We sell to steel erectors and fabrication shops, whose beams are too big to bring to a bench drill. We want a portable magnetic drilling machine of our own: a mains drill on a magnetic base, fed by hand and used standing upright.

1. It drills structural steel with annular cutters of 12 to 50 mm and with twist drills. Arbors and drills have Morse taper 2 shanks (DIN 228) and are freed with a drift.
2. It has two free speeds, at most 420 rpm for the largest cutters and at least 600 rpm for the small ones. The lower speed gives 24 N m at the spindle.
3. The feed is at least 140 mm long. A push of 100 N at the hand grip gives 1 kN at the cutter anywhere in that travel. Thrust can peak at 2 kN and a hard push reaches 150 N. The drill stays at the height where it is left.
4. The base stands wholly on a beam flange 100 mm wide, is at most 185 mm long, and pulls 15 kN on thick, clean plate. The thinnest work is 10 mm plate.
5. The hole's centre is at most 45 mm ahead of the base.
6. Height is at most 440 mm lowered and 600 mm raised, with the hand grips at their highest.
7. Mass is at most 14 kg without tools, and one hand carries it.
8. It runs on 230 V, takes at most 1,400 W and is earthed. The motor must not run unless the base grips, nor restart by itself after a power cut.
9. Cutting fluid reaches the inside of the cutter from at least 0.35 litres carried on the machine.
10. It works among steel chips and cutting fluid.
11. We need 3,000 a year, at a middle price. We are a small power-tool factory: tooling must pay back over three years' output, and assembly is by hand at benches.

**Design reasoning**

**What the cutter does to the stand**

1. The worst case is the 2 kN thrust, which tries to lift the front of the machine. I put the spindle 38 mm ahead of the magnet, so a 50 mm cutter clears it by 13 mm. The magnet is 168 mm long and tips about its rear edge. It must pull 2,000 × 206 / 84 = 4.9 kN to stay down.

**A magnet that fits the flange**

2. The magnet body is mild steel, 168 × 84 × 42 mm, with two ring pockets 55 mm inside, 76 mm outside and 28 mm deep. That leaves 9,790 mm² of pole face. The two coils in series have 980 ohms. On rectified mains of about 207 V they take 207² / 980 = 44 W.

3. This body will not pull 15 kN. That force needs √(2µ₀F/A) = 1.96 T over the whole face, more than these coils can drive through it. I estimate 11 kN on thick plate and 8 kN on 10 mm plate, still to be tested. A body at the brief's limits, 185 × 100 mm, has 31% more area. It would reach about 14.4 kN, still short, and add about 1.3 kg. It would also fill the flange, with no room to shift sideways to the hole line. I drew the smaller body and report the shortfall: the magnet must grow to those limits, with stronger coils still to be worked out, and the machine then weighs 12.7 + 1.3 = 14.0 kg. That counts 31% more of both the 3.7 kg of steel and the 0.46 kg of coils; with the pockets left as they are, the steel alone would add 1.45 kg.

4. A reed sensor sits in the steel between the pockets. With enough flux it closes, lights the lamp and pulls in a relay that feeds the motor switch. That switch is a no-volt type, so a power cut drops it out. The cut also frees the magnet, and the machine could then fall. The frame therefore has a 12 mm eye, cast in the corner behind the column, for a safety strap round the beam. The strap is to come in the box and isn't in the model yet; the eye's hold in a fall is to be tested.

**Moving the whole drill**

5. The motor, gearbox and spindle ride together on a slide. The alternative is a fixed motor with a sliding spindle. Its extra 140 mm of spline would have to pass beside the motor, about 55 mm from the motor's axis. With the motor against the column, whose front stands 43 mm back on the magnet, the hole would then be about 60 mm ahead of the magnet; the limit is 45.

6. The slide is an aluminium dovetail between two aluminium rails. Four set screws press one rail on it, and this friction holds the drill at any height. Ball rails would feed more easily, but they run free and would need a brake or a balance spring.

7. The feed is a rack with an 11-tooth pinion of module 1.5, turned by three arms. The centre of a knob's ball end is 161 mm from the axis and the pitch radius is 8.25 mm, so the leverage is 19.5 before friction. With 13 teeth it would be 16.5, too little near the top of the travel. The shaft beside the pinion is 14 mm thick, just under the tooth roots. A 150 N push puts up to 2.9 kN on the teeth, half of it on each bush, and bends that shaft with 1.46 × 29 = 42 N m, or 160 MPa. The pinion is 21 mm across and passes through the near bush of 25 mm, so shaft, pinion and hub are one piece.

8. A 150 N push bends a 10 mm arm with about 150 × 151 = 22.7 N m at the hub, or 230 MPa. Each arm's plain shank therefore bears in a reamed seat. In the thread's 8.2 mm core the same moment would give over 400 MPa.

9. The gearbox neck is clamped in a cast holder on the slide. Thrust acts 68 mm ahead of the holder's seat, a moment of 136 N m. A steel plate ties the top of the motor to the slide 248 mm above the holder's screws, where 0.55 kN balances that moment. A tongue on the holder, 14 mm high, takes the thrust itself.

**57 to 1 in a 95 mm casing**

10. A universal motor of 1,200 W runs at about 21,500 rpm. Three stages bring it down: 9 to 41, then 11 to 40 or 17 to 34, then 13 to 45. The free speeds are 375 and 682 rpm. Two equal stages would need an 83-tooth wheel on an 11-tooth pinion, 85 mm across at module 1, which alone would fill the casing's 88 mm room.

11. Speed is changed by sliding gears. Electronic control on the 31.5 ratio alone would ask 24 / 31.5 = 0.76 N m of the armature, against 0.42 N m through the low gear. Both sliding pairs add up to 51 teeth, so they share 25.5 mm centres. The 11- and 13-tooth pinions are shifted by +0.4 module against undercutting and their wheels by −0.4, which leaves the centres unchanged.

12. I size the train for 27 N m. The last pinion then carries 27 × 13 / 45 = 7.8 N m, a tooth force of 1.2 kN, so the gears we make are case-hardened steel.

**Fluid into a turning spindle**

13. A blow-moulded tank rides on the slide, above the spindle's neck, and needs no pump. Fluid enters a chamber between two shaft seals and passes a cross hole to a ring groove in the socket, which feeds a cross-drilled arbor at any angle.

**How the pieces are made**

- Frame, gearbox casing, gear plate: die-cast aluminium, then machined. They need draft, cored thick places and stock on seats. Whether 3,000 a year for three years carries the dies isn't shown yet.
- Motor holder: gravity die cast, for its thick ring; bored, slit and tapped.
- Slide and rails: extruded, sawn, milled and hard anodised. Sliding faces carry 0.4 mm for a 60° cutter.
- Magnet body: milled from bar, with its sole ground.
- Gears and gear shafts: turned, hobbed, case hardened and ground. Necks beside the teeth let the hob run out.
- Spindle and capstan shaft: turned from quenched and tempered bar and ground, the capstan's pinion hobbed. Arms and shift shaft: turned.
- Rack: bright bar, teeth cut and hardened.
- Tank: blow moulded, its outlet drilled. Gasket: stamped from card. Control board: etched and soldered. Detent spring: wound.
- Panels, plates, fork and tank bracket: laser cut, the bracket also bent.
- Motor housing, cover, cable box, baffle, fan, gear slider, knobs, tank cap and vent plug: moulded, with draft.
- Bought: motor parts, coils, bearings, bushes, seals, cutter guard, switches, breaker, valve, keys, circlips and screws.

**Order of assembly**

1. Pot the coils and glue in the sensor; screw the frame to the magnet from inside.
2. Fit bushes and rails. Screw rack and holder to the slide, lower it in from above and add its stop screw.
3. Set the gib screws, raise the slide and tighten the rails through the space it uncovers. Fit the capstan shaft and its end plate.
4. Build the spindle into the casing. Set rotor, shafts and sliding gears on the gear plate, then lower that train into the greased casing on its gasket.
5. Add the gear slider with its foam seal and detent, the baffle and the motor housing, and draw casing, gear plate and housing together with four long screws.
6. Set the drive in the holder; fit the top plate and cover, and pinch the holder.
7. Wire and close the panels; add arms, knobs, tank and guard. Test earth, interlock, grip and run-out.

**Check against the brief**

1. Tools: met for the Morse taper 2 socket and drift slot, and a 50 mm cutter clears the magnet. Cutting to be tested.
2. Speeds: met, 375 and 682 rpm. Torque: the gears are sized for 27 N m; the motor is to be tested.
3. Travel: met, 155 mm. Feed force: on my estimate met low down, 1.24 kN from 100 N against the 1 kN asked, but not shown near the top, 1.02 kN with tight gibs. At the top only 98 mm of slide stays in the rails, against 253 mm at the bottom, so the edges press harder. A 13-tooth pinion would give 0.86 kN there; 11 teeth give 0.86 × 13 / 11 = 1.02 kN, for 18% more turning. That is 2% to spare on an estimate, so the force is to be measured at the top; if it falls short, the arms must be longer. Holding height: to be tested; a tighter gib holds better and feeds worse.
4. Footprint: met, 168 × 84 mm. Pull: missed, about 11 kN against 15. On 10 mm plate the estimate is above the 4.9 kN needed; to be tested.
5. Hole centre: met, 38 mm.
6. Height: met, 394 mm lowered with a knob at its highest (378 mm to the motor) and 533 mm raised.
7. Mass: met as drawn, 12.7 kg, but missed with what the design still needs. The larger magnet alone makes it 14.0 kg, which leaves nothing under the limit for any further copper, stronger bearing, fuller guard, clutch and cord clip; where their mass can be saved is still to be worked out. The handle's design load is 400 N, about three times the weight; to be tested. I estimate the centre of mass ahead of the grip, so the machine hangs nose down in the hand. Carrying by one hand is therefore not shown: the grip must move forward, toward that centre, by an amount still to be worked out.
8. Supply: met, 230 V and 1,250 W. Earth leads run to the frame, the panels and the plate on top of the motor. From there the gearbox is earthed through the slide, whose threads and screw seats must be kept free of anodising; to be tested. The gear plate lies on a card gasket and meets the casing only through slip-fitted dowels and greased shafts, so it needs a sure earth path of its own. No restart: met by the no-volt switch. The interlock's threshold is to be tested.
9. Fluid: met for the volume, about 0.4 litres. It reaches the cutter only through a cross-drilled arbor; the flow is to be tested.
10. Chips and fluid: to be tested. A foam pad under the gear slider covers its slot in every position. A clear guard, screwed to the magnet's sides, shields the cutter up to 56 mm above the work; a cutter raised above that is bare, so the guard must be made to cover it at any height. Missed for the motor's cord, which has no guide: it needs a clip that holds its loop off cutter and chips. The clip's place, and the cord's length for the whole 155 mm of travel, have to be worked out.
11. Price and payback: not costed; tooling quotes have to be set against 9,000 machines before the dies are ordered.

Also open:

- The slim 6904 bearing keeps the neck at 47 mm, but peak thrust is 2 / 3.7 = 0.54 of its static rating, and the usual guide is a quarter. It must give way to a bearing that carries 2 kN, with neck and holder to suit.
- There is no slip clutch, so a jammed cutter loads the last pinion above its rated force. It can also wrench the base round, so the train must get a slip clutch that lets go between 24 N m at the spindle and the 27 N m that the gears are sized for. Its room, and whether it keeps so narrow a band, have to be worked out; the base's hold against 27 N m is to be tested on wet 10 mm plate.
- That pinion's shaft has an 11.2 mm neck, which cannot be thicker than the tooth roots where the hob runs out. Its fatigue life is to be tested.

The model that follows doesn't yet have the larger magnet with its stronger coils, the stronger spindle bearing, the moved grip, the gear plate's earth path, the fuller guard, the cord clip, the safety strap or the slip clutch. All hold up its release, first the earth path, guard, clip, strap and clutch, which keep people from harm.

design.py (build123d, millimetres) builds the pieces and their assembly, and ends with product, the parts list, where each made piece names the folder of its shop programs. Its other words: bodies: what moves as one, the first standing still; joins: how the copies of a body hold; joints: a tree, each at 0 in the pose drawn; holds_by: the pair that keeps a setting, or hand, or load; stops: copies that meet at the end of a range; couples: gears, screws, belts and cables; followers: pushed along until they touch; springs: their two ends; cables: drawn only; order: each copy with the way it comes from, and how far; show: about six seconds of the product at work; in_place: wound, tied or threaded where it sits; yearly: how many are made in a year; spec: the ratings, loads, sizes and flows of such a product; lead: screwed in along its way; tolerances: datums, sizes and fits that matter, by piece. Part 1 of 3:

FILE: design.py
"""Portable magnetic drilling machine: 230 V, 1250 W, two gears, Morse taper 2, stroke 155."""
from collections import namedtuple
from math import acos, asin, atan, atan2, cos, degrees, dist, pi, radians, sin, sqrt, tan

from build123d import *


X, Y, Z = Vector(1, 0, 0), Vector(0, 1, 0), Vector(0, 0, 1)
CUT, KEEP = Mode.SUBTRACT, Mode.INTERSECT
PITCH = {3: 0.5, 4: 0.7, 5: 0.8, 6: 1, 10: 1.5}
Holes = namedtuple("Holes", "mouths along d depth kind", defaults=["drill"])  # drill, tap, ream or flat
Gear = namedtuple("Gear", "teeth module shift z0 z1 helix", defaults=[0])  # a positive helix is right-handed
Bush = namedtuple("Bush", "d outside length flange_d flange_t")
Seat = namedtuple("Seat", "at d mouth floor")
Key = namedtuple("Key", "w length z seat")  # DIN 6885 A: its middle's height, and its seat's distance from the axis
Pillow = namedtuple("Pillow", "side corner r")  # a square with bulging sides, by its half widths


def four(x, y):
    return [(x, y), (-x, y), (-x, -y), (x, -y)]


def polar(r, angle):
    return r * cos(radians(angle)), r * sin(radians(angle))


def pitch_r(gear):
    return gear.module * gear.teeth / cos(radians(gear.helix)) / 2


def tip(gear):
    return 2 * (pitch_r(gear) + gear.module * (1 + gear.shift))


def root_r(gear):
    return tip(gear) / 2 - 2.25 * gear.module


def lead(gear):
    return 2 * pi * pitch_r(gear) / tan(radians(gear.helix))


# Magnet
MAGNET_L, MAGNET_W, MAGNET_H, MAGNET_CORNER, MAGNET_EDGE = 168, 84, 42, 1.5, 0.7
COIL_X, CORE_D, COIL_D, COIL_TOP, POTTING_T = (42, 126), 55, 76, 28, 4
MAGNET_BOLTS = [(86, 26), (86, -26), (136, 14), (136, -14)]
LEAD_X, SENSOR_X, SENSOR_Z, SLEEVE_TOP = (75, 93), 84, 14, 52
MAGNET_TOP_HOLES = [Holes([(x, y, MAGNET_H) for x, y in MAGNET_BOLTS], -Z, 6, 15, "tap"),
                    Holes([(x, 0, MAGNET_H) for x in LEAD_X], -Z, 5, 15),
                    Holes([(SENSOR_X, 0, MAGNET_H)], -Z, 5, MAGNET_H - SENSOR_Z, "flat")]
GUARD_HOLES = [Holes([(7, s * MAGNET_W / 2, 8.5)], -s * Y, 5, 10, "tap") for s in (1, -1)]
GUARD_FRONT, GUARD_REAR, GUARD_T, GUARD_BOTTOM, GUARD_TOP = -72, 17, 3, 2, 56  # its top stays under the lowered holder

# Frame
FRAME_FRONT, FRAME_REAR, FRAME_HALF, FRAME_TOP, BOX_TOP, COLUMN_REAR = 43, 166, 40.5, 295, 192.5, 73
CAPSTAN_X, CAPSTAN_Z, BOSS_Y = 70.3, 219.5, 42
NEAR_BUSH, FAR_BUSH = Bush(25, 28, 11.5, 35, 1.5), Bush(14, 16, 12, 22, 1)  # ISO 3547
NEAR_BORE, FAR_BORE = NEAR_BUSH.outside, FAR_BUSH.outside
RAIL_SEAT, SEAT_W, CHANNEL_HALF, RELIEF_HALF, POCKET_HALF = 59.5, 14, 34.5, 21, 33.3
HANDLE_HALF, HANDLE_TIP = 11, 172
STRAP_EYE, EYE_D, EYE_RIM, EYE_HALF = (107, 205), 12, 13, 5
STOCK = 0.6  # on cast faces that are machined
PANEL_X, PANEL_Z, PANEL_W, PANEL_H, PANEL_R, PANEL_T, PANEL_SEAT = 113.5, 120.5, 88, 128, 14, 1.5, 38.5
PANEL_SCREWS = four(35, 55)
ROOM_FLOOR, BOLT_SEAT_Z, BOLT_SEAT_Y, BOLT_SEAT_D, BOLT_SEAT_RUN = -34.5, 47.5, -32.5, 16, 10
ROOM_FRONT, ROOM_REAR, ROOM_BOTTOM, ROOM_TOP, RELIEF_X = 66.5, 162, 48, 188.5, 64
REAR_X, REAR_Z, REAR_LAP, REAR_SCREWS = 114, 118, 2.5, four(45, 45)
EARTH, LUG_T, EARTH_LUGS = (114, 10, 182), 0.8, (0.5, 1.3, 2.1, 2.9)  # the cord's lug, then those of the two panels and the drive
RAIL_L, RIB_Z = FRAME_TOP - MAGNET_H, 270.5
RAIL_MID = MAGNET_H + RAIL_L / 2
RAIL_SCREW_Y, RAIL_SCREW_Z, UPPER_SCREW_X = 30, (59.5, 168.5), 72
RAIL_SCREWS = [(s * RAIL_SCREW_Y, z) for s in (-1, 1) for z in RAIL_SCREW_Z]  # from the front: the raised slide uncovers them
UPPER_SCREWS = [(s * RAIL_SCREW_Y, RIB_Z) for s in (-1, 1)]  # from behind, through the rib
GIB_X, GIB_Z = 53.5, range(67, 263, 65)
STROKE, STOP_Y, STOP_Z = 155, 14, 125
FOOT_HOLES = [Holes([(x, y, MAGNET_H) for x, y in MAGNET_BOLTS], Z, 6.6, 8.5), Holes([(x, 0, MAGNET_H) for x in (*LEAD_X, SENSOR_X)], Z, 6.6, 8.5)]
CHANNEL_HOLES = [Holes([(RAIL_SEAT, *p) for p in RAIL_SCREWS], X, 4, 10, "tap"), Holes([(RAIL_SEAT, *p) for p in UPPER_SCREWS], X, 5, 18)]
RIB_HOLES = Holes([(UPPER_SCREW_X + 5, *p) for p in UPPER_SCREWS], -X, 8, 5, "flat")
NEAR_HOLES = [Holes([(GIB_X, -FRAME_HALF, z) for z in GIB_Z], Y, 5, 9.5, "tap"),
              Holes([(PANEL_X + x, -PANEL_SEAT, PANEL_Z + z) for x, z in PANEL_SCREWS], Y, 3, 7.5, "tap")]
FAR_HOLES = [Holes([(REAR_X + x, FRAME_HALF, REAR_Z + z) for x, z in REAR_SCREWS], -Y, 3, 8, "tap"), Holes([EARTH], -Y, 4, 8.5, "tap")]

# Slide, from the middle of its lower front edge
SLIDE_X, SLIDE_L, SLIDE_HALF, SLIDE_T = 29.5, 281.5, 39, 13
DOVETAIL_T, DOVETAIL_HALF, DOVETAIL_LAND, DOVETAIL_ANGLE, SLIDE_PLAY = 11, 25, 1, 60, 0.04
DOVETAIL_NECK = DOVETAIL_HALF - (DOVETAIL_T - DOVETAIL_LAND) / tan(radians(DOVETAIL_ANGLE))
SLIDE_RELIEFS, RELIEF_DEPTH = [(19, 51), (100, 170)], 0.5
PROFILE_STOCK = 0.4  # on the extruded faces of slide and rails that are machined
TONGUE_L, TONGUE_W, TONGUE_H = 48, 14, 1.5  # on the holder, sunk in the slide: it squares the holder and takes the thrust
FEED_PINION = Gear(11, 1.5, 0.5, -8, 8)  # its shift keeps the roots outside the shaft
FEED_R, RACK_PITCH = pitch_r(FEED_PINION), pi * FEED_PINION.module
RACK_W, RACK_T, RACK_L, RACK_Z, RACK_GAPS, BACKLASH = 14, 16, 190, 49, 40, 0.06
RACK_PLAY = 0.2  # off the pinion's pitch circle, for the tolerances of slide and rails
RACK_X = CAPSTAN_X - FEED_R - RACK_PLAY + FEED_PINION.module * (1 - FEED_PINION.shift) - RACK_T
RACK_FIRST = (CAPSTAN_Z - RACK_Z + RACK_PITCH / 2) % RACK_PITCH
RACK_SCREWS = (27, 154)
RACK_HOLES = [Holes([(0, 0, z) for z in RACK_SCREWS], X, 6, 8.8, "tap")]
HOLDER_Z, HOLDER_SCREW_Y, HOLDER_SCREW_Z, PLATE_SCREW_X, PLATE_SCREW_Y = 60, 31, 16, 36, 29.5
BRACKET_SCREW_Z = (200, 243)
RACK_HEADS = [(0, 0, RACK_Z + z - MAGNET_H) for z in RACK_SCREWS]
HOLDER_HEADS = [(SLIDE_T, s * HOLDER_SCREW_Y, HOLDER_Z + HOLDER_SCREW_Z - MAGNET_H) for s in (1, -1)]
TONGUE_SEAT = (RELIEF_DEPTH + TONGUE_H + 0.2, 0, HOLDER_Z + HOLDER_SCREW_Z - MAGNET_H)
STOP_HEAD = [(0, STOP_Y, STOP_Z - MAGNET_H)]
RACK_SINK, HOLDER_SINK, STOP_SINK, WASHER_T = 10, 8.6, 10.1, 1.6
SLIDE_FRONT_HOLES = [Holes(RACK_HEADS, X, 10.5, RACK_SINK, "flat"), Holes(STOP_HEAD, X, 10.5, STOP_SINK, "flat"),
                     Holes(RACK_HEADS, X, 6.6, 18), Holes(STOP_HEAD, X, 6, 26.5, "tap")]
SLIDE_BACK_HOLES = [Holes(HOLDER_HEADS, -X, 10.5, HOLDER_SINK, "flat"), Holes(HOLDER_HEADS, -X, 6.6, 14)]
SLIDE_EDGE_HOLES = [Holes([(PLATE_SCREW_X - SLIDE_X, s * PLATE_SCREW_Y, SLIDE_L) for s in (1, -1)], -Z, 6, 18.5, "tap"),
                    Holes([(SLIDE_T / 2, SLIDE_HALF, z - MAGNET_H) for z in BRACKET_SCREW_Z], -Y, 5, 10, "tap")]

# Rails, from the middle of the outer back edge; the far one is the same section, upside down
RAIL_T, RAIL_LEG, RAIL_LAND, RAIL_SINK, NOTCH_W = RAIL_SEAT - SLIDE_X - SLIDE_T - SLIDE_PLAY, 13, 14.4, 7, 8
GIB_GAP = 0.3  # behind the near rail, which can be set that far out and 0.5 in
RAIL_RELIEF_L, RAIL_RELIEF_T = 21.5, 3.4  # clears the capstan's bush

# Capstan, along its axis from the frame's middle
HUB_D, HUB_FACE_D, HUB_CONE, HUB_FACE = 38, 33, 54, 65.5
HUB_BACK, CAPSTAN_END = (BOSS_Y + bush.flange_t + 0.2 for bush in (NEAR_BUSH, FAR_BUSH))
ARM_D, ARM_LEAN, ARM_APEX, ARM_ROOT, ARM_L, ARM_THREAD, ARM_ANGLES = 10, 20, 52.5, 5, 157, 8.5, (70, 190, 310)
KNOB_D, KNOB_FOOT_D, KNOB_L, KNOB_AT, KNOB_CORE, KNOB_THREAD = 26, 15.5, 30.5, 141, 35, 21.5
ARM_WAYS = [Vector(*polar(cos(radians(ARM_LEAN)), a), sin(radians(ARM_LEAN))) for a in ARM_ANGLES]
ARM_SEAT_L, ARM_SHANK = 7, ARM_ROOT + ARM_THREAD  # the plain shank bears in a reamed seat, and spares the thread
ARM_SEATS = [Holes([Z * ARM_APEX + way * (ARM_SHANK + ARM_SEAT_L)], -way, ARM_D + 0.03, ARM_SEAT_L, "ream") for way in ARM_WAYS]
ARM_HOLES = [Holes([Z * ARM_APEX + way * ARM_SHANK], -way, ARM_D, 10.8, "tap") for way in ARM_WAYS]
END_HOLE = Holes([(0, 0, -CAPSTAN_END)], Z, 6, 16, "tap")
KNOB_HOLE = Holes([(0, 0, 0)], Z, ARM_D, 23.5, "tap")
END_PLATE_D, PLATE_T = 34, 2

# Motor holder, from the spindle's axis at its underside
SPINDLE_X, MOTOR_X, NECK_D, HOLDER_H, HOLDER_HALF, HOLDER_NOSE, HOLDER_STEP = -38, -20, 47, 30, 39.5, 30.5, 6
HOLDER_BACK, HOLDER_STOCK, HOLDER_LUG, HOLDER_SLIT = SLIDE_X + RELIEF_DEPTH - SPINDLE_X, 3.2, -20.5, 2
PINCH, PINCH_SINK = (HOLDER_LUG, 31.5, 18), 7
PINCH_HOLES = [Holes([PINCH], X, 10.5, PINCH_SINK, "flat"), Holes([PINCH], X, 6.6, -HOLDER_LUG - 0.5), Holes([PINCH], X, 6, 44, "tap")]
HOLDER_HOLES = [Holes([(HOLDER_BACK, s * HOLDER_SCREW_Y, HOLDER_SCREW_Z) for s in (1, -1)], -X, 6, 19, "tap")]
ROD_HOLE = Holes([(-13, PINCH[1], 0)], Z, 6, 9, "tap")  # for the rod that stops an arbor's lubrication ring

# Gear train, from the motor's axis at the casing's underside
CASING_Z, CASING_H, NECK_L, GASKET_T, GEAR_PLATE_H = 120, 87, 60, 0.5, 12.5
MOTOR_PINION, WHEEL = Gear(9, 0.8, 0.3, 0, 11, 25), Gear(41, 0.8, -0.3, 0, 8, -25)  # their thrust seats the cluster on its ball bearing
LOW_PINION, LOW_GEAR = Gear(11, 1, 0.4, 29.5, 37.5), Gear(40, 1, -0.4, 0, 7)
HIGH_PINION, HIGH_GEAR = Gear(17, 1, 0, 56, 64), Gear(34, 1, 0, 0, 7)
LAST_PINION, OUTPUT_GEAR = Gear(13, 1, 0.4, 14, 28.5), Gear(45, 1, -0.4, 0, 14)
POINT_SLOPE, POINT_RUN = 20, 3.4  # the vees that point the sliding gears' teeth, and how far inside the root they run out
SPINDLE_AT, CLUSTER_AT = (SPINDLE_X - MOTOR_X, 0), (pitch_r(MOTOR_PINION) + pitch_r(WHEEL), 0)
SPAN, LAST_CENTRES, SHIFT_CENTRES = dist(SPINDLE_AT, CLUSTER_AT), (LAST_PINION.teeth + OUTPUT_GEAR.teeth) / 2, (LOW_PINION.teeth + LOW_GEAR.teeth) / 2
PINION_WAY = degrees(acos((SPAN**2 + LAST_CENTRES**2 - SHIFT_CENTRES**2) / (2 * SPAN * LAST_CENTRES)))
PINION_AT = (SPINDLE_AT[0] + polar(LAST_CENTRES, PINION_WAY)[0], polar(LAST_CENTRES, PINION_WAY)[1])
BOSS_TOP, CLUSTER_BOSS_TOP, UPPER_NEEDLES, SLIDING_Z, OUTPUT_Z = 13, 28, 74, 30, 14
SHIFT_AT, SHIFT_D, SHIFT_TRAVEL, GUIDE_TOP, FORK_Z, FORK_T = (-20, 31.2), 8, 16, 36, 37.15, 3
TRACK_Y, TRACK_L, TRACK_UP, STEM_SLOT_T = 43, 67, 12, 9.5
SLOT_SEAL_T = 0.8  # 1 mm foam, pressed between the slider and its track
SLIDER_Y, SLIDER_Z, SLIDER_W, STEM_D, DETENT_UP, DIMPLE_D, BALL_D, SPRING_L = TRACK_Y + SLOT_SEAL_T, 26, 11.5, 7, 24, 3, 4, 6
DIMPLES = [(SHIFT_AT[0], TRACK_Y, SLIDER_Z + DETENT_UP + k * SHIFT_TRAVEL / 2) for k in range(3)]
BALL_UP, SPRING_UP = TRACK_Y - SLIDER_Y + BALL_D / sqrt(2) - DIMPLE_D / 2, 1.96
B608, B6001, B6203, B6904, HK0810, HK1010 = (8, 22, 7), (12, 28, 8), (17, 40, 12), (20, 37, 9), (8, 12, 10), (10, 14, 10)
LOWER_SEAL, UPPER_SEAL, LOWER_SEAL_Z, UPPER_SEAL_Z, CHAMBER_D = (20, 35, 6), (20, 26, 4), -50, -40, 33.8
JOURNAL_D, SPLINE_D, WHEEL_BORE, HUB_SEAT, COLLAR_D, COLLAR_TOP, OUTPUT_BORE = 7.995, 13, 12, 21, 23, 10.3, 15
KEY_PLAY, GRIP, RING_GRIP = 0.2, 0.03, 0.015  # above a key; the interference of keys, gears and needle cups, and of ball bearings
END_PLAY, NEEDLE_PLAY, KEYWAY_PLAY = 0.5, 0.03, 0.1
JOURNAL_TOP, LOWER_JOURNAL_D = UPPER_NEEDLES + HK0810[2] - END_PLAY, HK1010[0] - 0.005
PINION_NECK_D, PINION_NECK_TOP = 11.2, 34  # just under the roots of the last pinion, where the hob runs out
CLUSTER_STEPS = CLUSTER_BOSS_TOP - B608[2], [(B608[0] + 0.008, CLUSTER_BOSS_TOP), (9, LOW_PINION.z0), (tip(LOW_PINION), LOW_PINION.z1), (9, HIGH_PINION.z0),
                    (tip(HIGH_PINION), HIGH_PINION.z1), (WHEEL_BORE + GRIP, UPPER_NEEDLES - END_PLAY), (JOURNAL_D, JOURNAL_TOP)]
PINION_STEPS = 3.5, [(LOWER_JOURNAL_D, BOSS_TOP), (PINION_NECK_D, LAST_PINION.z0), (tip(LAST_PINION), LAST_PINION.z1), (PINION_NECK_D, PINION_NECK_TOP),
                     (SPLINE_D - 0.05, UPPER_NEEDLES - END_PLAY), (JOURNAL_D, JOURNAL_TOP)]
LOW_GEAR_STEPS = 0, [(tip(LOW_GEAR), LOW_GEAR.z1), (COLLAR_D, COLLAR_TOP), (HUB_SEAT + GRIP, COLLAR_TOP + HIGH_GEAR.z1)]
SHIFT_STEPS = -5, [(SHIFT_D - 0.05, FORK_Z), (4, FORK_Z + 9)]
SHIFT_HOLE = Holes([(0, SHIFT_D / 2, SLIDER_Z)], -Y, 4, 10, "tap")
CAPSTAN_STEPS = -CAPSTAN_END, [(FAR_BUSH.d - 0.05, FEED_PINION.z0), (tip(FEED_PINION), FEED_PINION.z1), (FAR_BUSH.d - 0.05, 31.5), (NEAR_BUSH.d - 0.05, HUB_BACK), (HUB_D, HUB_CONE)]
SPINDLE_KEY, WHEEL_KEY, SLIDING_KEY, HUB_KEY = Key(5, 14, 108, 4.5), Key(4, 8, 68.5, 3.5), Key(4, 28, 49.3, 4), Key(3, 6, 13.8, 8.7)

# Spindle, from its nose; the socket is Morse taper 2 to DIN 228
NOSE_Z, NOSE_D, MORSE_D, MORSE_TAPER, MORSE_END_D, MORSE_DEPTH = 33, 26, 17.78, 20.02, 15, 67
MORSE_L, DRIFT_W, DRIFT_Z, DRIFT_L = (MORSE_D - MORSE_END_D) * MORSE_TAPER, 6.6, 73, 22
SPINDLE_STEPS = 0, [(NOSE_D, 26.3), (23.5, 27), (B6904[0] + 0.01, 53), (19.4, 87.7), (B6203[0] + 0.01, 100.7), (OUTPUT_BORE + GRIP, 118)]
CLIP_Z, CLIP_GROOVE_D, CLIP_GROOVE_W = CASING_Z + OUTPUT_Z + OUTPUT_GEAR.z1 - NOSE_Z + 0.2, 14.3, 1.1  # DIN 471, 15 x 1
COOLANT_Z, COOLANT_GROOVE_D, COOLANT_GROOVE_W = 45, 16.7, 4  # a ring in the socket feeds a cross-drilled arbor at any turn
COOLANT_HOLE = Holes([(10, 0, COOLANT_Z)], -X, 3, 4)  # from between the seals
SPACER = (17.05, 24, OUTPUT_Z - BOSS_TOP)

# Gearbox casing and gear plate
BAND, BODY = Pillow(47.5, 40.2, 5), Pillow(44.7, 38, 5)
TIE_SCREWS, TIE_Z, DOWELS, FLUTES = four(36.3, 36.3), 64.5, [(39.3, 29), (-39.3, -29)], four(39.5, 39.5)
NECK_PLAY, NECK_END_D, NECK_END_L = 0.04, 46.5, 9.5  # its end is relieved, so that the clamp spares the bearing
CASING_BORE, PAD_W, PAD_H, PAD_Z = 88, 32, 53, 35.5
NECK_SLOT_W, NECK_SLOT_L, NECK_SLOT_Z, NECK_SLOT_TURN = 10.4, 28.5, -15, 15
PORT_ANGLE, PORT_Z, PORT_SEAT, PASSAGE_R = 50, -22, 22.3, 15.3
PORT_WAY = Vector(*polar(1, PORT_ANGLE))
PORT = Vector(*SPINDLE_AT, PORT_Z) + PORT_WAY * PORT_SEAT
PASSAGE_AT = tuple(Vector(SPINDLE_AT) + PORT_WAY * PASSAGE_R)[:2]
PORT_HOLES = [Holes([PORT + PORT_WAY * 2], -PORT_WAY, 15, 2, "flat"), Holes([PORT], -PORT_WAY, 6, 6.6, "tap")]
PASSAGE = Holes([(*PASSAGE_AT, UPPER_SEAL_Z)], Z, 3, PORT_Z - UPPER_SEAL_Z)
CASING_DOWELS = Holes([(*p, CASING_H) for p in DOWELS], -Z, 4, 7, "ream")
GUIDE_HOLE = Holes([(*SHIFT_AT, GUIDE_TOP)], -Z, SHIFT_D, GUIDE_TOP + 1, "ream")
UPPER_SEATS = [Seat(SPINDLE_AT, B6203[1] - RING_GRIP, BOSS_TOP, BOSS_TOP - B6203[2]), Seat(CLUSTER_AT, B608[1] + 0.025, CLUSTER_BOSS_TOP, CLUSTER_BOSS_TOP - B608[2]),
               Seat(PINION_AT, HK1010[1] - GRIP, BOSS_TOP, BOSS_TOP - HK1010[2] - 0.6)]

NECK_SEATS = [Seat(SPINDLE_AT, B6904[1] - RING_GRIP, -NECK_L, B6904[2] - NECK_L), Seat(SPINDLE_AT, LOWER_SEAL[1], B6904[2] - NECK_L, LOWER_SEAL_Z + LOWER_SEAL[2]),
              Seat(SPINDLE_AT, UPPER_SEAL[1], UPPER_SEAL_Z, UPPER_SEAL_Z + UPPER_SEAL[2])]
CHAMBER = Seat(SPINDLE_AT, CHAMBER_D, NECK_SEATS[1].floor, UPPER_SEAL_Z)  # for coolant; its rim stops the lower seal
GEAR_PLATE_Z = CASING_H + GASKET_T
GEAR_PLATE_T, WINDOW_W = 4, 51
ROTOR_SEAT = Seat((0, 0), B6001[1] - RING_GRIP, 8.8, -2)
ROTOR_CLIP_Z, ROTOR_GROOVE_D, ROTOR_GROOVE_W = ROTOR_SEAT.floor + B6001[2], 29.4, 1.3  # DIN 472, 28 x 1.2
ARMATURE_CLIP_Z, ARMATURE_GROOVE_D = GEAR_PLATE_Z + ROTOR_SEAT.floor - CLIP_GROOVE_W - HIGH_PINION.z1, 11.5  # DIN 471, 12 x 1, from the pinion's end
NEEDLE_SEATS = [Seat(p, HK0810[1] - GRIP, UPPER_NEEDLES - GEAR_PLATE_Z, UPPER_NEEDLES - GEAR_PLATE_Z + HK0810[2]) for p in (CLUSTER_AT, PINION_AT)]
GEAR_PLATE_DOWELS = Holes([(*p, 0) for p in DOWELS], Z, 4.02, 5.5, "ream")  # the dowels are tight in the casing, and slip in here

# Motor housing and cover, from the motor's axis at their lower rims
HOUSING_Z = CASING_Z + GEAR_PLATE_Z + GEAR_PLATE_H
HOUSING_H, BAND_H, WALL, LABEL_W, LABEL_TOP = MAGNET_H + SLIDE_L - HOUSING_Z, 20.5, 2.5, 30.5, 80
BAND_ROOM, BODY_ROOM, SPIGOT, ROOM_D, BAFFLE_Z = Pillow(44.7, 37.8, 5), Pillow(41.8, 35.6, 5), Pillow(40.9, 35, 5), 94.5, 15

BAFFLE_GATE = BAND_ROOM.side - 1.3
FIELD_D, FIELD_BORE, FIELD_Z, FIELD_H, FIELD_SCREWS = 80, 49, 35, 50, [(34.5, 0), (-34.5, 0)]
BRUSH_Z, BRUSH_SCREWS, COMMUTATOR_D, TOP_BEARING_Z = 110, four(31, 10), 30, 134
FAN_D, FAN_T, FAN_H, FAN_HUB, FAN_SEAT = 76, 2.5, 13, 4, 16
BEARING_SLEEVE, CUP_D = (21.4, 27, 8), 26.2  # the cup squeezes a rubber sleeve round the upper bearing
BRIDGE = [(27, HOUSING_H - WALL), (26.8, HOUSING_H), (18, 127), (CUP_D / 2, TOP_BEARING_Z - 2)]
COVER_Z, COVER_H, COVER_R, COVER_SCREWS, COVER_SEAT, COVER_POCKET = HOUSING_Z + HOUSING_H + PLATE_T, 52.5, 8, four(30, 30), 32.5, 24.5
EARTH_TONGUE_W, EARTH_TONGUE_Y = 10, 28  # of the fixing plate, under the cover: the drive is earthed there
VENTS, VENT_PITCH, VENT_W, VENT_H, VENT_Z = 5, 8, 4.3, 23, 25.5
BOX_Y, BOX_Z, BOX_W, BOX_D, BOX_SCREWS, LEAD_HOLE_UP = 54, 66, 58, 22, four(22, 22), 23
CAPACITOR, CAPACITOR_DOWN, CAPACITOR_PITCH, CAPACITOR_TAB = (18, 8.5, 14.5), 19.5, 15, 5  # in the cable box, under the gland

# Coolant tank, from the middle of its underside
TANK_AT, TANK_W, TANK_D, TANK_H, TANK_R, TANK_WALL = (63, 89.5, 181), 80, 60, 99, 7, 1.5
FUNNEL_D, FUNNEL_H, TANK_NECK, CAP_Z, CAP_D, PLUG_Z = 46, 14, 51.2, 102, 57, 14.5
BEAD, CAP_TAB_ANGLE, VENT_D, SEAL_T, SEAL_GAP, LEVER_AT = 0.9, 135, 13.2, 1.5, 1.2, 13
OUTLET = Holes([(0, 0, -FUNNEL_H)], Z, 10.2, 3)
WEB_X, WEB_W, SHELF_GAP, BRACKET_T, BEND_R = -30, 18, 85.5, 3, 3
TANK_SCREW_HOLE = Holes([(WEB_X, -TANK_D / 2 - 7, SHELF_GAP + BRACKET_T)], -Z, 6, BRACKET_T + 2, "tap")
WEB_Y = SLIDE_HALF - TANK_AT[1]
WEB_HOLES = [(SLIDE_X + SLIDE_T / 2 - TANK_AT[0], z - TANK_AT[2]) for z in BRACKET_SCREW_Z]

# Switches and board, from the middles of their panels
MOTOR_SWITCH_AT, MOTOR_SWITCH_CUT, MAGNET_SWITCH_AT, MAGNET_SWITCH_CUT, LAMP_AT, LAMP_D = (-18, -14.5), (23, 46), (18, -25), (22, 30), (18, -1), 6
BOARD_W, BOARD_H, BOARD_T, BOARD_UP, BOARD_SCREWS, STANDOFF_L = 76, 60, 1.6, 27, four(33.5, 25.5), 8
GLANDS, BREAKER_AT, BREAKER_D, BREAKER_L = [(-20, -45), (20, -45)], (0, -27), 16, 30  # in the rear panel
PANEL_TAB, REAR_TAB, TAB_H = (18, 25), (32, -16), 9  # earth tabs inside the panels
LOCK_M3, LOCK_M5 = (3.2, 5.5, 0.45), (5.3, 9, 0.6)  # serrated washers under the short screws of panels and bracket
PLUG_AT = (165, 165, 18.5)
STANDOFFS = [(x, z + BOARD_UP) for x, z in BOARD_SCREWS]
TERMINALS, TERMINAL_PITCH = {"mains": (17, -24), "motor": (0, -24), "magnet": (-17, -24), "sensor": (-17, 24), "lamp": (0, 24)}, 7.5


def level(z, way=1):
    return Plane((0, 0, z), x_dir=X, z_dir=Z * way)


def place(point, way=Z):
    return Plane(tuple(Vector(point)), z_dir=way).location


def outline(*corners):
    """A polygon through (x, y), or (x, y, radius) where the corner is round."""
    face = Face(Wire.make_polygon([c[:2] for c in corners]))
    for x, y, r in (c for c in corners if len(c) == 3):
        face = face.fillet_2d(r, [face.vertices().sort_by_distance((x, y, 0))[0]])
    return face


def pillow(size, grow=0, rear=0, sharp=False):
    side, corner = size.side + grow, size.corner + 0.85 * grow
    ends = [(x - rear * (x > 0), y) for x, y in four(corner, corner)]
    middles = [(-rear / 2, side), (-side, 0), (-rear / 2, -side), (side - rear, 0)]
    face = Face(Wire([Edge.make_three_point_arc(ends[k], middles[k], ends[(k + 1) % 4]) for k in range(4)]))
    return face if sharp else face.fillet_2d(size.r, face.vertices())


def post(spots, d, z0, z1, draft=0, mode=Mode.ADD, plane=Plane.XY):
    """Round bosses or holes, d across at z0, that narrow toward z1 by the draft."""
    h = abs(z1 - z0)
    for x, y in spots:
        foot = Plane(plane.from_local_coords((x, y, z0)), z_dir=plane.z_dir * (z1 - z0))
        add(Solid.make_cone(d / 2, d / 2 - h * tan(radians(draft)), h, foot) if draft else Solid.make_cylinder(d / 2, h, foot), mode=mode)


def turned(profile, at=(0, 0), mode=Mode.ADD):
    """Revolves (r, z) corners about an upright axis."""
    add(Solid.revolve(Plane.XZ * outline(*profile), 360, Axis.Z).translate((*at, 0)), mode=mode)


def stepped(start, steps, edge=0.3):
    """The (r, z) outline of a shaft from (diameter, end) steps, its outside corners broken."""
    points, radii = [(0, start)], [0, *(d / 2 for d, _ in steps), 0]
    for k, (_, end) in enumerate(steps):
        before, r, after = radii[k:k + 3]
        points += [(r - edge, start), (r, start + edge)] if r > before + edge else [(r, start)]
        points += [(r, end - edge), (r - edge, end)] if r > after + edge else [(r, end)]
        start = end
    return points + [(0, start)]


def drilled(hole):
    """Diameter and depth of the drill that goes first."""
    if hole.kind == "tap":
        return round(hole.d - PITCH[hole.d], 1), hole.depth + 1.6 * PITCH[hole.d]
    if hole.kind == "ream":  # over 13, drills go in steps of 0.5
        return round(hole.d - 0.2, 1) if hole.d < 13 else hole.d // 0.5 / 2, hole.depth + 0.6
    return hole.d, hole.depth


def drill(*holes):
    for hole in holes:
        (d, depth), r = drilled(hole), hole.d / 2
        wall = [(r, -1), (r, hole.depth)] + [(d / 2, hole.depth), (d / 2, depth)] * (d < hole.d)
        tool = Solid.revolve(Plane.XZ * outline((0, -1), *wall, (0, depth + d / 2 * tan(radians(20)) * (hole.kind != "flat"))), 360, Axis.Z)
        add([place(mouth, hole.along) * tool for mouth in hole.mouths], mode=CUT)


def bore(seats, cored=False):
    """Bearing seats, as machined or as cored with stock and draft."""
    for at, d, mouth, floor in seats:
        way = 1 if floor > mouth else -1
        post([at], d - 2 * STOCK * cored, mouth - way * STOCK * cored, floor - way * STOCK * cored, 3 * cored, CUT)


def cut_teeth(gear):
    """Involute gaps of 20 degrees, a tooth on +x at the lower face."""
    n, m, angle = gear.teeth, gear.module, atan(tan(radians(20)) / cos(radians(gear.helix)))
    base, root, top, width = pitch_r(gear) * cos(angle), root_r(gear), tip(gear) / 2 + 0.05, gear.z1 - gear.z0
    half = lambda r: degrees((pi / 2 - 2 * gear.shift * tan(radians(20)) + BACKLASH / m) / n - tan(angle) + angle + tan(a := acos(min(base / r, 1))) - a)
    low = root if gear.helix else max(base, root)
    flanks = [[polar(r, s * half(r)) for r in (low, (2 * max(base, root) + top) / 3, top)] for s in (1, -1)]
    feet = [polar(root, s * half(root)) for s in (1, -1) if root < low]
    with BuildSketch() as gap:
        with BuildLine():
            Polyline(flanks[0][0], *feet, flanks[1][0])
            Polyline(flanks[0][2], (top + 0.5, 0), flanks[1][2])
            for flank in flanks:
                ThreePointArc(*flank)
        make_face()
    tool = Solid.extrude_linear_with_rotation(gap.face(), (0, 0, 0), Z * width, 360 * width / lead(gear)) if gear.helix else Solid.extrude(gap.face(), Z * width)
    add([Pos(0, 0, gear.z0) * Rot(0, 0, (k + 0.5) * 360 / n) * tool for k in range(n)], mode=CUT)


def point_teeth(gear, face):
    """A sloping vee of 90 degrees along each gap, so that the teeth's ends in this face find their way into mesh."""
    slope, start, end = tan(radians(POINT_SLOPE)), root_r(gear) - POINT_RUN, tip(gear) / 2 + 0.5
    half = (end - start + 1) * tan(asin(slope))
    vee = Solid.make_loft([Vertex(start - 1, 0, slope), Wire.make_polygon([(end, half, slope), (end, -half, slope), (end, 0, (start - end) * slope)])], True)
    add([face.location * Rot(0, 0, (k + 0.5) * 360 / gear.teeth) * vee for k in range(gear.teeth)], mode=CUT)


def cut_slot(plane, at, width, length, depth):
    """An upright round-ended slot, from its floor on the plane outward."""
    with BuildSketch() as slot:
        with Locations(at):
            SlotOverall(length, width, rotation=90)
    extrude(plane * slot.face(), depth, mode=CUT)


def cut_keyseat(key, side=1):
    cut_slot(Plane((side * key.seat, 0, 0), x_dir=Y * side, z_dir=X * side), (0, key.z), key.w - GRIP, key.length, 5)


def keyway_top(key):
    return key.seat + key.w + KEY_PLAY


def cut_keyway(key):
    add(Solid.make_box(keyway_top(key), key.w + KEYWAY_PLAY, 30, Plane((0, -(key.w + KEYWAY_PLAY) / 2, -1))), mode=CUT)


# ---------------------------------------------------------------- Stand

def magnet_plan():
    with BuildSketch() as plan:
        Rectangle(MAGNET_L, MAGNET_W, align=(Align.MIN, Align.CENTER))
        chamfer(plan.vertices(), MAGNET_CORNER)
    return plan.face()


def make_magnet_body():
    with BuildPart() as body:
        extrude(magnet_plan(), MAGNET_H)
        chamfer(body.edges().group_by(Axis.Z)[-1], MAGNET_EDGE)
        with BuildSketch():
            with Locations([(x, 0) for x in COIL_X]):
                Circle(COIL_D / 2)
                Circle(CORE_D / 2, mode=CUT)
        extrude(amount=COIL_TOP, mode=CUT)
        drill(*MAGNET_TOP_HOLES, *GUARD_HOLES)
    return body.part


def make_guard():
    with BuildPart() as guard:  # open toward the magnet, whose sides it straddles
        with BuildSketch(level(GUARD_BOTTOM)):
            for t, mode in (GUARD_T, Mode.ADD), (0, CUT):
                x0, x1, y = GUARD_FRONT - t, GUARD_REAR + GUARD_T - t, MAGNET_W / 2 + t
                add(outline((x1, y), (x0, y, 12 + t), (x0, -y, 12 + t), (x1, -y)), mode=mode)
        extrude(amount=GUARD_TOP - GUARD_BOTTOM)
        x, _, z = GUARD_HOLES[0].mouths[0]
        post([(x, z)], 5.5, 50, -50, mode=CUT, plane=Plane.XZ)
    return guard.part


def frame_channel():
    """What the die's slide forms: the rails' channel, the rack's relief and the pinion's pocket."""
    floor = RAIL_SEAT - STOCK
    with BuildPart() as channel:
        with BuildSketch(Plane.YZ.offset(FRAME_FRONT - 2)):
            with Locations((0, RAIL_MID)):
                Rectangle(2 * CHANNEL_HALF - STOCK, RAIL_L + 10)
        extrude(amount=floor - FRAME_FRONT + 2, taper=2.4)
        for half, z0, z1, x in [(RELIEF_HALF, 47, 200, RELIEF_X), (POCKET_HALF, 46, 54, RELIEF_X), (POCKET_HALF, 66, 162, RELIEF_X), (POCKET_HALF - 0.1, 175, 200, RELIEF_X),
                                (POCKET_HALF, 191.8, 237, 89.5), (POCKET_HALF - 0.1, 230, 291, 70), (8.5, 280, FRAME_TOP + 4, RELIEF_X)]:
            with BuildPart() as pocket:
                with BuildSketch(Plane.YZ.offset(floor)):
                    with Locations((0, (z0 + z1) / 2)):
                        RectangleRounded(2 * half, z1 - z0, 1.5)
                extrude(amount=x - floor, taper=3 if x < 70 else 1.8)
                if x > 70:  # follows the round of the capstan's boss
                    with BuildSketch(Plane.XZ):
                        add(outline((floor, z0 - 1), (x + 1, z0 - 1), (x + 1, z1 + 1, 19), (floor, z1 + 1)))
                    extrude(amount=half + 1, both=True, mode=KEEP)
        with BuildSketch(Plane((70, 0, 0), x_dir=-Y, z_dir=-X)):  # the lug that the stop screw meets
            with Locations((-STOP_Y - 0.5, STOP_Z + STROKE + 7.45)):
                Rectangle(10, 10)
        extrude(amount=15.8, taper=2.5, mode=CUT)
        with BuildSketch(Plane((71, 0, 0), x_dir=Y, z_dir=X)):  # pads for the upper rail screws
            with Locations([(y * 1.15, z) for y, z in UPPER_SCREWS]):
                SlotOverall(20, 10)
        extrude(amount=floor - 71, taper=3, mode=CUT)
        post(RAIL_SCREWS, 3, floor, floor + 9, 1.5, plane=Plane.YZ)
        post(UPPER_SCREWS, 4.2, floor, UPPER_SCREW_X, 1.5, plane=Plane.YZ)
    return channel.part


def room_outline(lap=0):
    """The mouth of the room for the electrics, or with its lap the panel that shuts it."""
    x0, x1, z0, z1 = ROOM_FRONT - lap, ROOM_REAR + lap, ROOM_BOTTOM - lap, ROOM_TOP + lap
    return outline((x0, z0, 2 + lap), (x1, z0, 15 + lap), (x1, z1, 10 + lap), (x0, z1, 2 + lap))


def frame_casting():
    foot = MAGNET_H - 1
    with BuildPart() as frame:
        with BuildSketch(Plane.XZ):
            add(outline((FRAME_FRONT, foot), (156.5, foot), (156.5, 45.5), (FRAME_REAR + 0.5, 50.5, 13), (FRAME_REAR + 0.5, BOX_TOP + 0.5, 14),
                        (94.5, BOX_TOP + 0.5, 7), (94.5, 235.5, 22), (COLUMN_REAR + 0.5, 243.5, 7), (COLUMN_REAR + 0.5, FRAME_TOP + 0.3, 5), (FRAME_FRONT, FRAME_TOP + 0.3)))
        extrude(amount=FRAME_HALF, taper=0.8)
        fillet([e for e in frame.edges().group_by(Axis.Y)[0] if e.center().X > 45 and e.center().Z > 47], 1.5)
        with BuildSketch(Plane.XZ):  # the rib across the column's back
            with Locations((COLUMN_REAR - 1, RIB_Z)):
                RectangleRounded(9.5, 16, 2)
        extrude(amount=FRAME_HALF, taper=0.8)
        with BuildPart() as handle:
            with BuildSketch(Plane.XZ):
                add(outline((62, 228), (87.5, 228), (87.5, 276.5, 9), (HANDLE_TIP, 240, 3.5), (HANDLE_TIP, 266, 3.5), (95.5, FRAME_TOP + 0.2, 6), (62, FRAME_TOP + 0.2)))
            extrude(amount=HANDLE_HALF, taper=1.6)
            fillet([e for e in handle.edges().group_by(Axis.Y)[0] if e.center().X > 65 and e.center().Z > 230], 2.8)
        with BuildSketch(Plane.XZ):  # the safety strap's eye, in the corner behind the column
            x, z = (c + EYE_RIM for c in STRAP_EYE)
            add(outline((90, 190), (x, 190), (x, z, EYE_RIM), (90, z)))
        extrude(amount=EYE_HALF, taper=1.6)
        post([STRAP_EYE], EYE_D + 0.5, EYE_HALF + 1, -1, 2, CUT, Plane.XZ)
        with BuildSketch(Plane.XZ.offset(FRAME_HALF - 2)) as boss:
            with Locations((CAPSTAN_X, CAPSTAN_Z)):
                Circle(21)
                with PolarLocations(21, 2, 112):
                    SlotCenterToCenter(4, 13)
        extrude(amount=BOSS_Y - FRAME_HALF + 2, taper=5)
        with BuildSketch(level(0)):  # the bevel beside the slide
            add(outline((FRAME_FRONT - 1, 1.7 - FRAME_HALF), (FRAME_FRONT - 1, -FRAME_HALF), (FRAME_FRONT + 6, -FRAME_HALF)))
        extrude(amount=FRAME_TOP + 1, mode=CUT)
        mirror(about=Plane.XZ)
        with BuildSketch(Plane.YZ):  # the foot stands back
            add(outline((-FRAME_HALF, 0), (1.7 - FRAME_HALF, 0), (1.7 - FRAME_HALF, 50.5), (-FRAME_HALF, 52.5)))
        extrude(amount=FRAME_REAR + 1, mode=CUT)
        with BuildSketch(Plane.XZ.offset(-FRAME_HALF)) as room:
            add(room_outline())
            with Locations([(REAR_X + x * 1.05, REAR_Z + z) for x, z in REAR_SCREWS]):
                SlotOverall(12.5, 6.4, mode=CUT)
        extrude(amount=FRAME_HALF - ROOM_FLOOR, taper=1.15, mode=CUT)
        with BuildSketch(Plane((0, ROOM_FLOOR, 0), x_dir=X, z_dir=Y)):
            with Locations((EARTH[0], -EARTH[2] - 2)):
                SlotOverall(15, 9.4, rotation=90)
        extrude(amount=EARTH[1] - ROOM_FLOOR, taper=1.5)
        with BuildSketch(Plane.XZ.offset(FRAME_HALF)):
            with Locations((PANEL_X, PANEL_Z)):
                RectangleRounded(PANEL_W + 3, PANEL_H + 3, PANEL_R + 1.5)
        extrude(amount=PANEL_SEAT - FRAME_HALF, taper=20, mode=CUT)
        with BuildSketch(Plane.XZ.offset(-ROOM_FLOOR)):
            with Locations((PANEL_X, PANEL_Z)):
                RectangleRounded(74, 96, 6)
        extrude(amount=PANEL_SEAT + ROOM_FLOOR, taper=5, mode=CUT)
        with BuildSketch(Plane.XZ.offset(-HANDLE_HALF)):  # the handle is cored from behind
            add(outline((77.5, 243.5, 2), (83.5, 243.5, 2), (83.5, 282.5, 12), (167.5, 246.5, 2), (167.5, 263, 2), (95, 290.8, 4), (77.5, 290.8, 2)))
        extrude(amount=2 * HANDLE_HALF - 4.5, taper=2.5, mode=CUT)
        add(frame_channel(), mode=CUT)
        post([(CAPSTAN_X, CAPSTAN_Z)], NEAR_BORE - 2 * STOCK, BOSS_Y, 28, 2.8, CUT, Plane.XZ)
        post([(CAPSTAN_X, CAPSTAN_Z)], FAR_BORE - 2 * STOCK, -BOSS_Y, -28, 2.8, CUT, Plane.XZ)
    return frame.part


def make_frame():
    with BuildPart() as frame:
        add(frame_casting())
        split(bisect_by=level(MAGNET_H))
        with BuildSketch():  # the rails' seats
            with Locations([(RAIL_SEAT, s * (CHANNEL_HALF - SEAT_W / 2)) for s in (1, -1)]):
                Rectangle(30, SEAT_W, align=(Align.MAX, Align.CENTER))
        extrude(amount=FRAME_TOP + 1, mode=CUT)
        post([(CAPSTAN_X, CAPSTAN_Z)], NEAR_BORE, BOSS_Y, 28, mode=CUT, plane=Plane.XZ)
        post([(CAPSTAN_X, CAPSTAN_Z)], FAR_BORE, -BOSS_Y, -28, mode=CUT, plane=Plane.XZ)
        with BuildSketch(Plane.XZ.offset(-FRAME_HALF)):  # level seats under the magnet's bolts
            with Locations([(x, BOLT_SEAT_Z + BOLT_SEAT_D / 2) for x, _ in MAGNET_BOLTS[::2]]):
                SlotCenterToCenter(BOLT_SEAT_RUN, BOLT_SEAT_D)
        extrude(amount=FRAME_HALF - BOLT_SEAT_Y, mode=CUT)
        drill(*FOOT_HOLES, *CHANNEL_HOLES, RIB_HOLES, *NEAR_HOLES, *FAR_HOLES)
    return frame.part


def rail_section(gap=0, stock=0):
    slope, leg = tan(radians(DOVETAIL_ANGLE)), DOVETAIL_T - RAIL_T + 0.5 - stock
    neck = CHANNEL_HALF - DOVETAIL_NECK - SLIDE_PLAY - gap + stock
    return [(stock, 0), (stock, RAIL_LEG), (leg, RAIL_LEG), (leg, neck - (leg + RAIL_T) / slope), ((neck - RAIL_LAND) * slope - RAIL_T, RAIL_LAND),
            (-RAIL_T - stock, RAIL_LAND), (-RAIL_T - stock, 0)]

def rail_holes(gap, up):
    """The holes of the two lower screws, and the thread of the upper one."""
    y = CHANNEL_HALF - RAIL_SCREW_Y - gap
    return Holes([(-RAIL_T, y, up * (z - RAIL_MID)) for z in RAIL_SCREW_Z], X, 5, 18), Holes([(0, y, up * (RIB_Z - RAIL_MID))], -X, 4, 9.5, "tap")


def make_rail(gap=0, up=-1):
    lower, upper = rail_holes(gap, up)
    with BuildPart() as rail:
        with BuildSketch():
            add(outline(*rail_section(gap)))
        extrude(amount=RAIL_L / 2, both=True)
        with BuildSketch(Plane.YZ.offset(-RAIL_T)):  # the heads' notches are open to the outside
            with Locations([(y - NOTCH_W / 2, z) for _, y, z in lower.mouths]):
                SlotOverall(2 * NOTCH_W, NOTCH_W)
        extrude(amount=RAIL_SINK, mode=CUT)
        drill(lower, upper)
    return rail.part


def make_gib_rail():
    with BuildPart() as rail:
        add(make_rail(GIB_GAP, 1))
        with Locations((0, 0, CAPSTAN_Z - RAIL_MID)):
            Box(2 * RAIL_RELIEF_T, 40, RAIL_RELIEF_L, mode=CUT)
    return rail.part


def slide_section(stock=0):
    back, groove = SLIDE_T + DOVETAIL_T, RACK_W / 2 + 0.2
    slope = tan(radians(DOVETAIL_ANGLE))
    half = [(0, SLIDE_HALF - 0.5), (0.5, SLIDE_HALF), (SLIDE_T - 0.5, SLIDE_HALF), (SLIDE_T + stock, SLIDE_HALF - 0.5 - stock),
            (SLIDE_T + stock, DOVETAIL_NECK + stock + stock / slope), (back - DOVETAIL_LAND - stock * slope, DOVETAIL_HALF),
            (back, DOVETAIL_HALF), (back, groove), (RACK_X - SLIDE_X, groove)]
    return half + [(x, -y) for x, y in half[::-1]]


def make_slide():
    with BuildPart() as slide:
        with BuildSketch():
            add(outline(*slide_section()))
        extrude(amount=SLIDE_L)
        with BuildSketch(Plane.YZ):
            for z0, z1 in SLIDE_RELIEFS:
                with Locations((0, (z0 + z1) / 2)):
                    Rectangle(2 * SLIDE_HALF + 2, z1 - z0)
        extrude(amount=RELIEF_DEPTH, mode=CUT)
        cut_slot(Plane(TONGUE_SEAT, x_dir=Z, z_dir=-X), (0, 0), TONGUE_W, TONGUE_L, 3)
        drill(*SLIDE_FRONT_HOLES, *SLIDE_BACK_HOLES, *SLIDE_EDGE_HOLES)
    return slide.part

def make_rack():
    m = FEED_PINION.module
    width = lambda up: RACK_PITCH / 4 + BACKLASH / 2 + up * tan(radians(20))
    with BuildPart() as rack:
        Box(RACK_T, RACK_W, RACK_L, align=(Align.MIN, Align.CENTER, Align.MIN))
        with BuildSketch(Plane.XZ):
            with Locations([(RACK_T - m, RACK_FIRST + k * RACK_PITCH) for k in range(RACK_GAPS)]):
                add(outline((m, width(m)), (-1.25 * m, width(-1.25 * m)), (-1.25 * m, -width(-1.25 * m)), (m, -width(m))))
        extrude(amount=RACK_W, both=True, mode=CUT)
        drill(*RACK_HOLES)
    return rack.part


def capstan_profile(steps=CAPSTAN_STEPS):
    return stepped(*steps)[:-3] + [(HUB_D / 2, HUB_CONE), (HUB_FACE_D / 2, HUB_FACE - 0.6), (HUB_FACE_D / 2 - 0.7, HUB_FACE), (0, HUB_FACE)]


def make_capstan_shaft():
    with BuildPart() as shaft:
        turned(capstan_profile())
        cut_teeth(FEED_PINION)
        drill(END_HOLE, *ARM_HOLES, *ARM_SEATS)
    return shaft.part


def make_arm():
    with BuildPart() as arm:  # M10 at both ends; deep in the hub's seat it jams on its thread's run-out
        turned(stepped(0, [(ARM_D, ARM_L)], 1))
    return arm.part


def knob_moulding():
    r, foot = KNOB_D / 2, KNOB_FOOT_D / 2
    with BuildPart() as knob:
        with BuildSketch(Plane.XZ):
            with BuildLine():
                Polyline((0, KNOB_L + r), (0, KNOB_CORE), (3.7, KNOB_CORE), (4.2, 0), (foot - 0.8, 0), (foot, 0.8))
                ThreePointArc((foot, 0.8), (11.4, KNOB_L / 2), (r, KNOB_L))
                CenterArc((0, KNOB_L), r, 0, 90)
            make_face()
        revolve()
    return knob.part


def make_knob():
    with BuildPart() as knob:
        add(knob_moulding())
        drill(KNOB_HOLE)
    return knob.part


def make_end_plate():
    return make_ring(6.6, END_PLATE_D, PLATE_T)


def make_switch_panel():
    with BuildPart() as panel:
        with BuildSketch():
            RectangleRounded(PANEL_W, PANEL_H, PANEL_R)
            with Locations(PANEL_SCREWS):
                Circle(1.7, mode=CUT)
            with Locations(LAMP_AT):
                Circle(LAMP_D / 2, mode=CUT)
            for at, size in (MOTOR_SWITCH_AT, MOTOR_SWITCH_CUT), (MAGNET_SWITCH_AT, MAGNET_SWITCH_CUT):
                with Locations(at):
                    Rectangle(*size, mode=CUT)
        extrude(amount=PANEL_T)
    return panel.part


def make_rear_panel():
    with BuildPart() as panel:
        with BuildSketch():
            add(room_outline(REAR_LAP).translate((-REAR_X, -REAR_Z, 0)))
            for spots, d in (REAR_SCREWS, 3.4), (STANDOFFS, 4.2), (GLANDS, 16.2), ([BREAKER_AT], BREAKER_D):
                with Locations(spots):
                    Circle(d / 2, mode=CUT)
        extrude(amount=PANEL_T)
    return panel.part


def make_control_board():
    with BuildPart() as board:
        with BuildSketch():
            Rectangle(BOARD_W, BOARD_H)
            with Locations(BOARD_SCREWS):
                Circle(1.6, mode=CUT)
        extrude(amount=BOARD_T)
    return board.part


# ---------------------------------------------------------------- Drive

def holder_casting():
    back = HOLDER_BACK + HOLDER_STOCK
    with BuildPart() as holder:
        with BuildSketch(level(HOLDER_H, -1)):
            with Locations((HOLDER_HALF - HOLDER_NOSE, 0)):
                Circle(HOLDER_HALF)
                Rectangle(back + HOLDER_NOSE - HOLDER_HALF, 2 * HOLDER_HALF, align=(Align.MIN, Align.CENTER))
            add(outline((HOLDER_LUG, -HOLDER_HALF, 1), (15, -HOLDER_HALF), (15, -20), (HOLDER_LUG, -20)))
        extrude(amount=HOLDER_H, taper=1.1)
        with BuildSketch(Plane.XZ):
            add(outline((32, 0), (32.5, HOLDER_STEP), (back, HOLDER_STEP), (back, 0)))
        extrude(amount=HOLDER_HALF, both=True, mode=CUT)
        with BuildSketch():
            with Locations((40.5, 36.5), (40.5, -36.5)):
                RectangleRounded(23.5, 30, 2.5)
        extrude(amount=HOLDER_H - HOLDER_STEP, taper=2, mode=CUT)
        post([(0, 0)], NECK_D - 2, 0, HOLDER_H, 2, CUT)
    return holder.part


def tongue():
    with BuildSketch() as plan:
        with Locations((0, HOLDER_SCREW_Z)):
            SlotOverall(TONGUE_L - 0.2, TONGUE_W - 0.04)
    return plan.face()


def make_motor_holder():
    with BuildPart() as holder:
        add(holder_casting())
        split(bisect_by=Plane.YZ.offset(HOLDER_BACK), keep=Keep.BOTTOM)
        with BuildSketch(Plane.YZ.offset(HOLDER_BACK)):
            add(tongue())
        extrude(amount=TONGUE_H)
        post([(0, 0)], NECK_D, 0, HOLDER_H, mode=CUT)
        Box(HOLDER_SLIT, HOLDER_HALF, HOLDER_H, align=(Align.CENTER, Align.MIN, Align.MIN), mode=CUT)
        drill(*PINCH_HOLES, *HOLDER_HOLES, ROD_HOLE)
    return holder.part


def make_fixing_plate():
    rear = SLIDE_X + SLIDE_T - 0.5 - MOTOR_X
    with BuildPart() as plate:
        with BuildSketch():
            add(pillow(BAND))
            add(outline((14, 46.5), (14, -46.5), (rear, -40, 1), (rear, 40, 1)))
            add(pillow(SPIGOT, 0.25), mode=CUT)
            with Locations((0, EARTH_TONGUE_Y)):
                RectangleRounded(EARTH_TONGUE_W, BODY.side - EARTH_TONGUE_Y, 1, align=(Align.CENTER, Align.MIN))
            with Locations([(PLATE_SCREW_X - MOTOR_X, s * PLATE_SCREW_Y) for s in (1, -1)]):
                Circle(3.3, mode=CUT)
        extrude(amount=PLATE_T)
    return plate.part
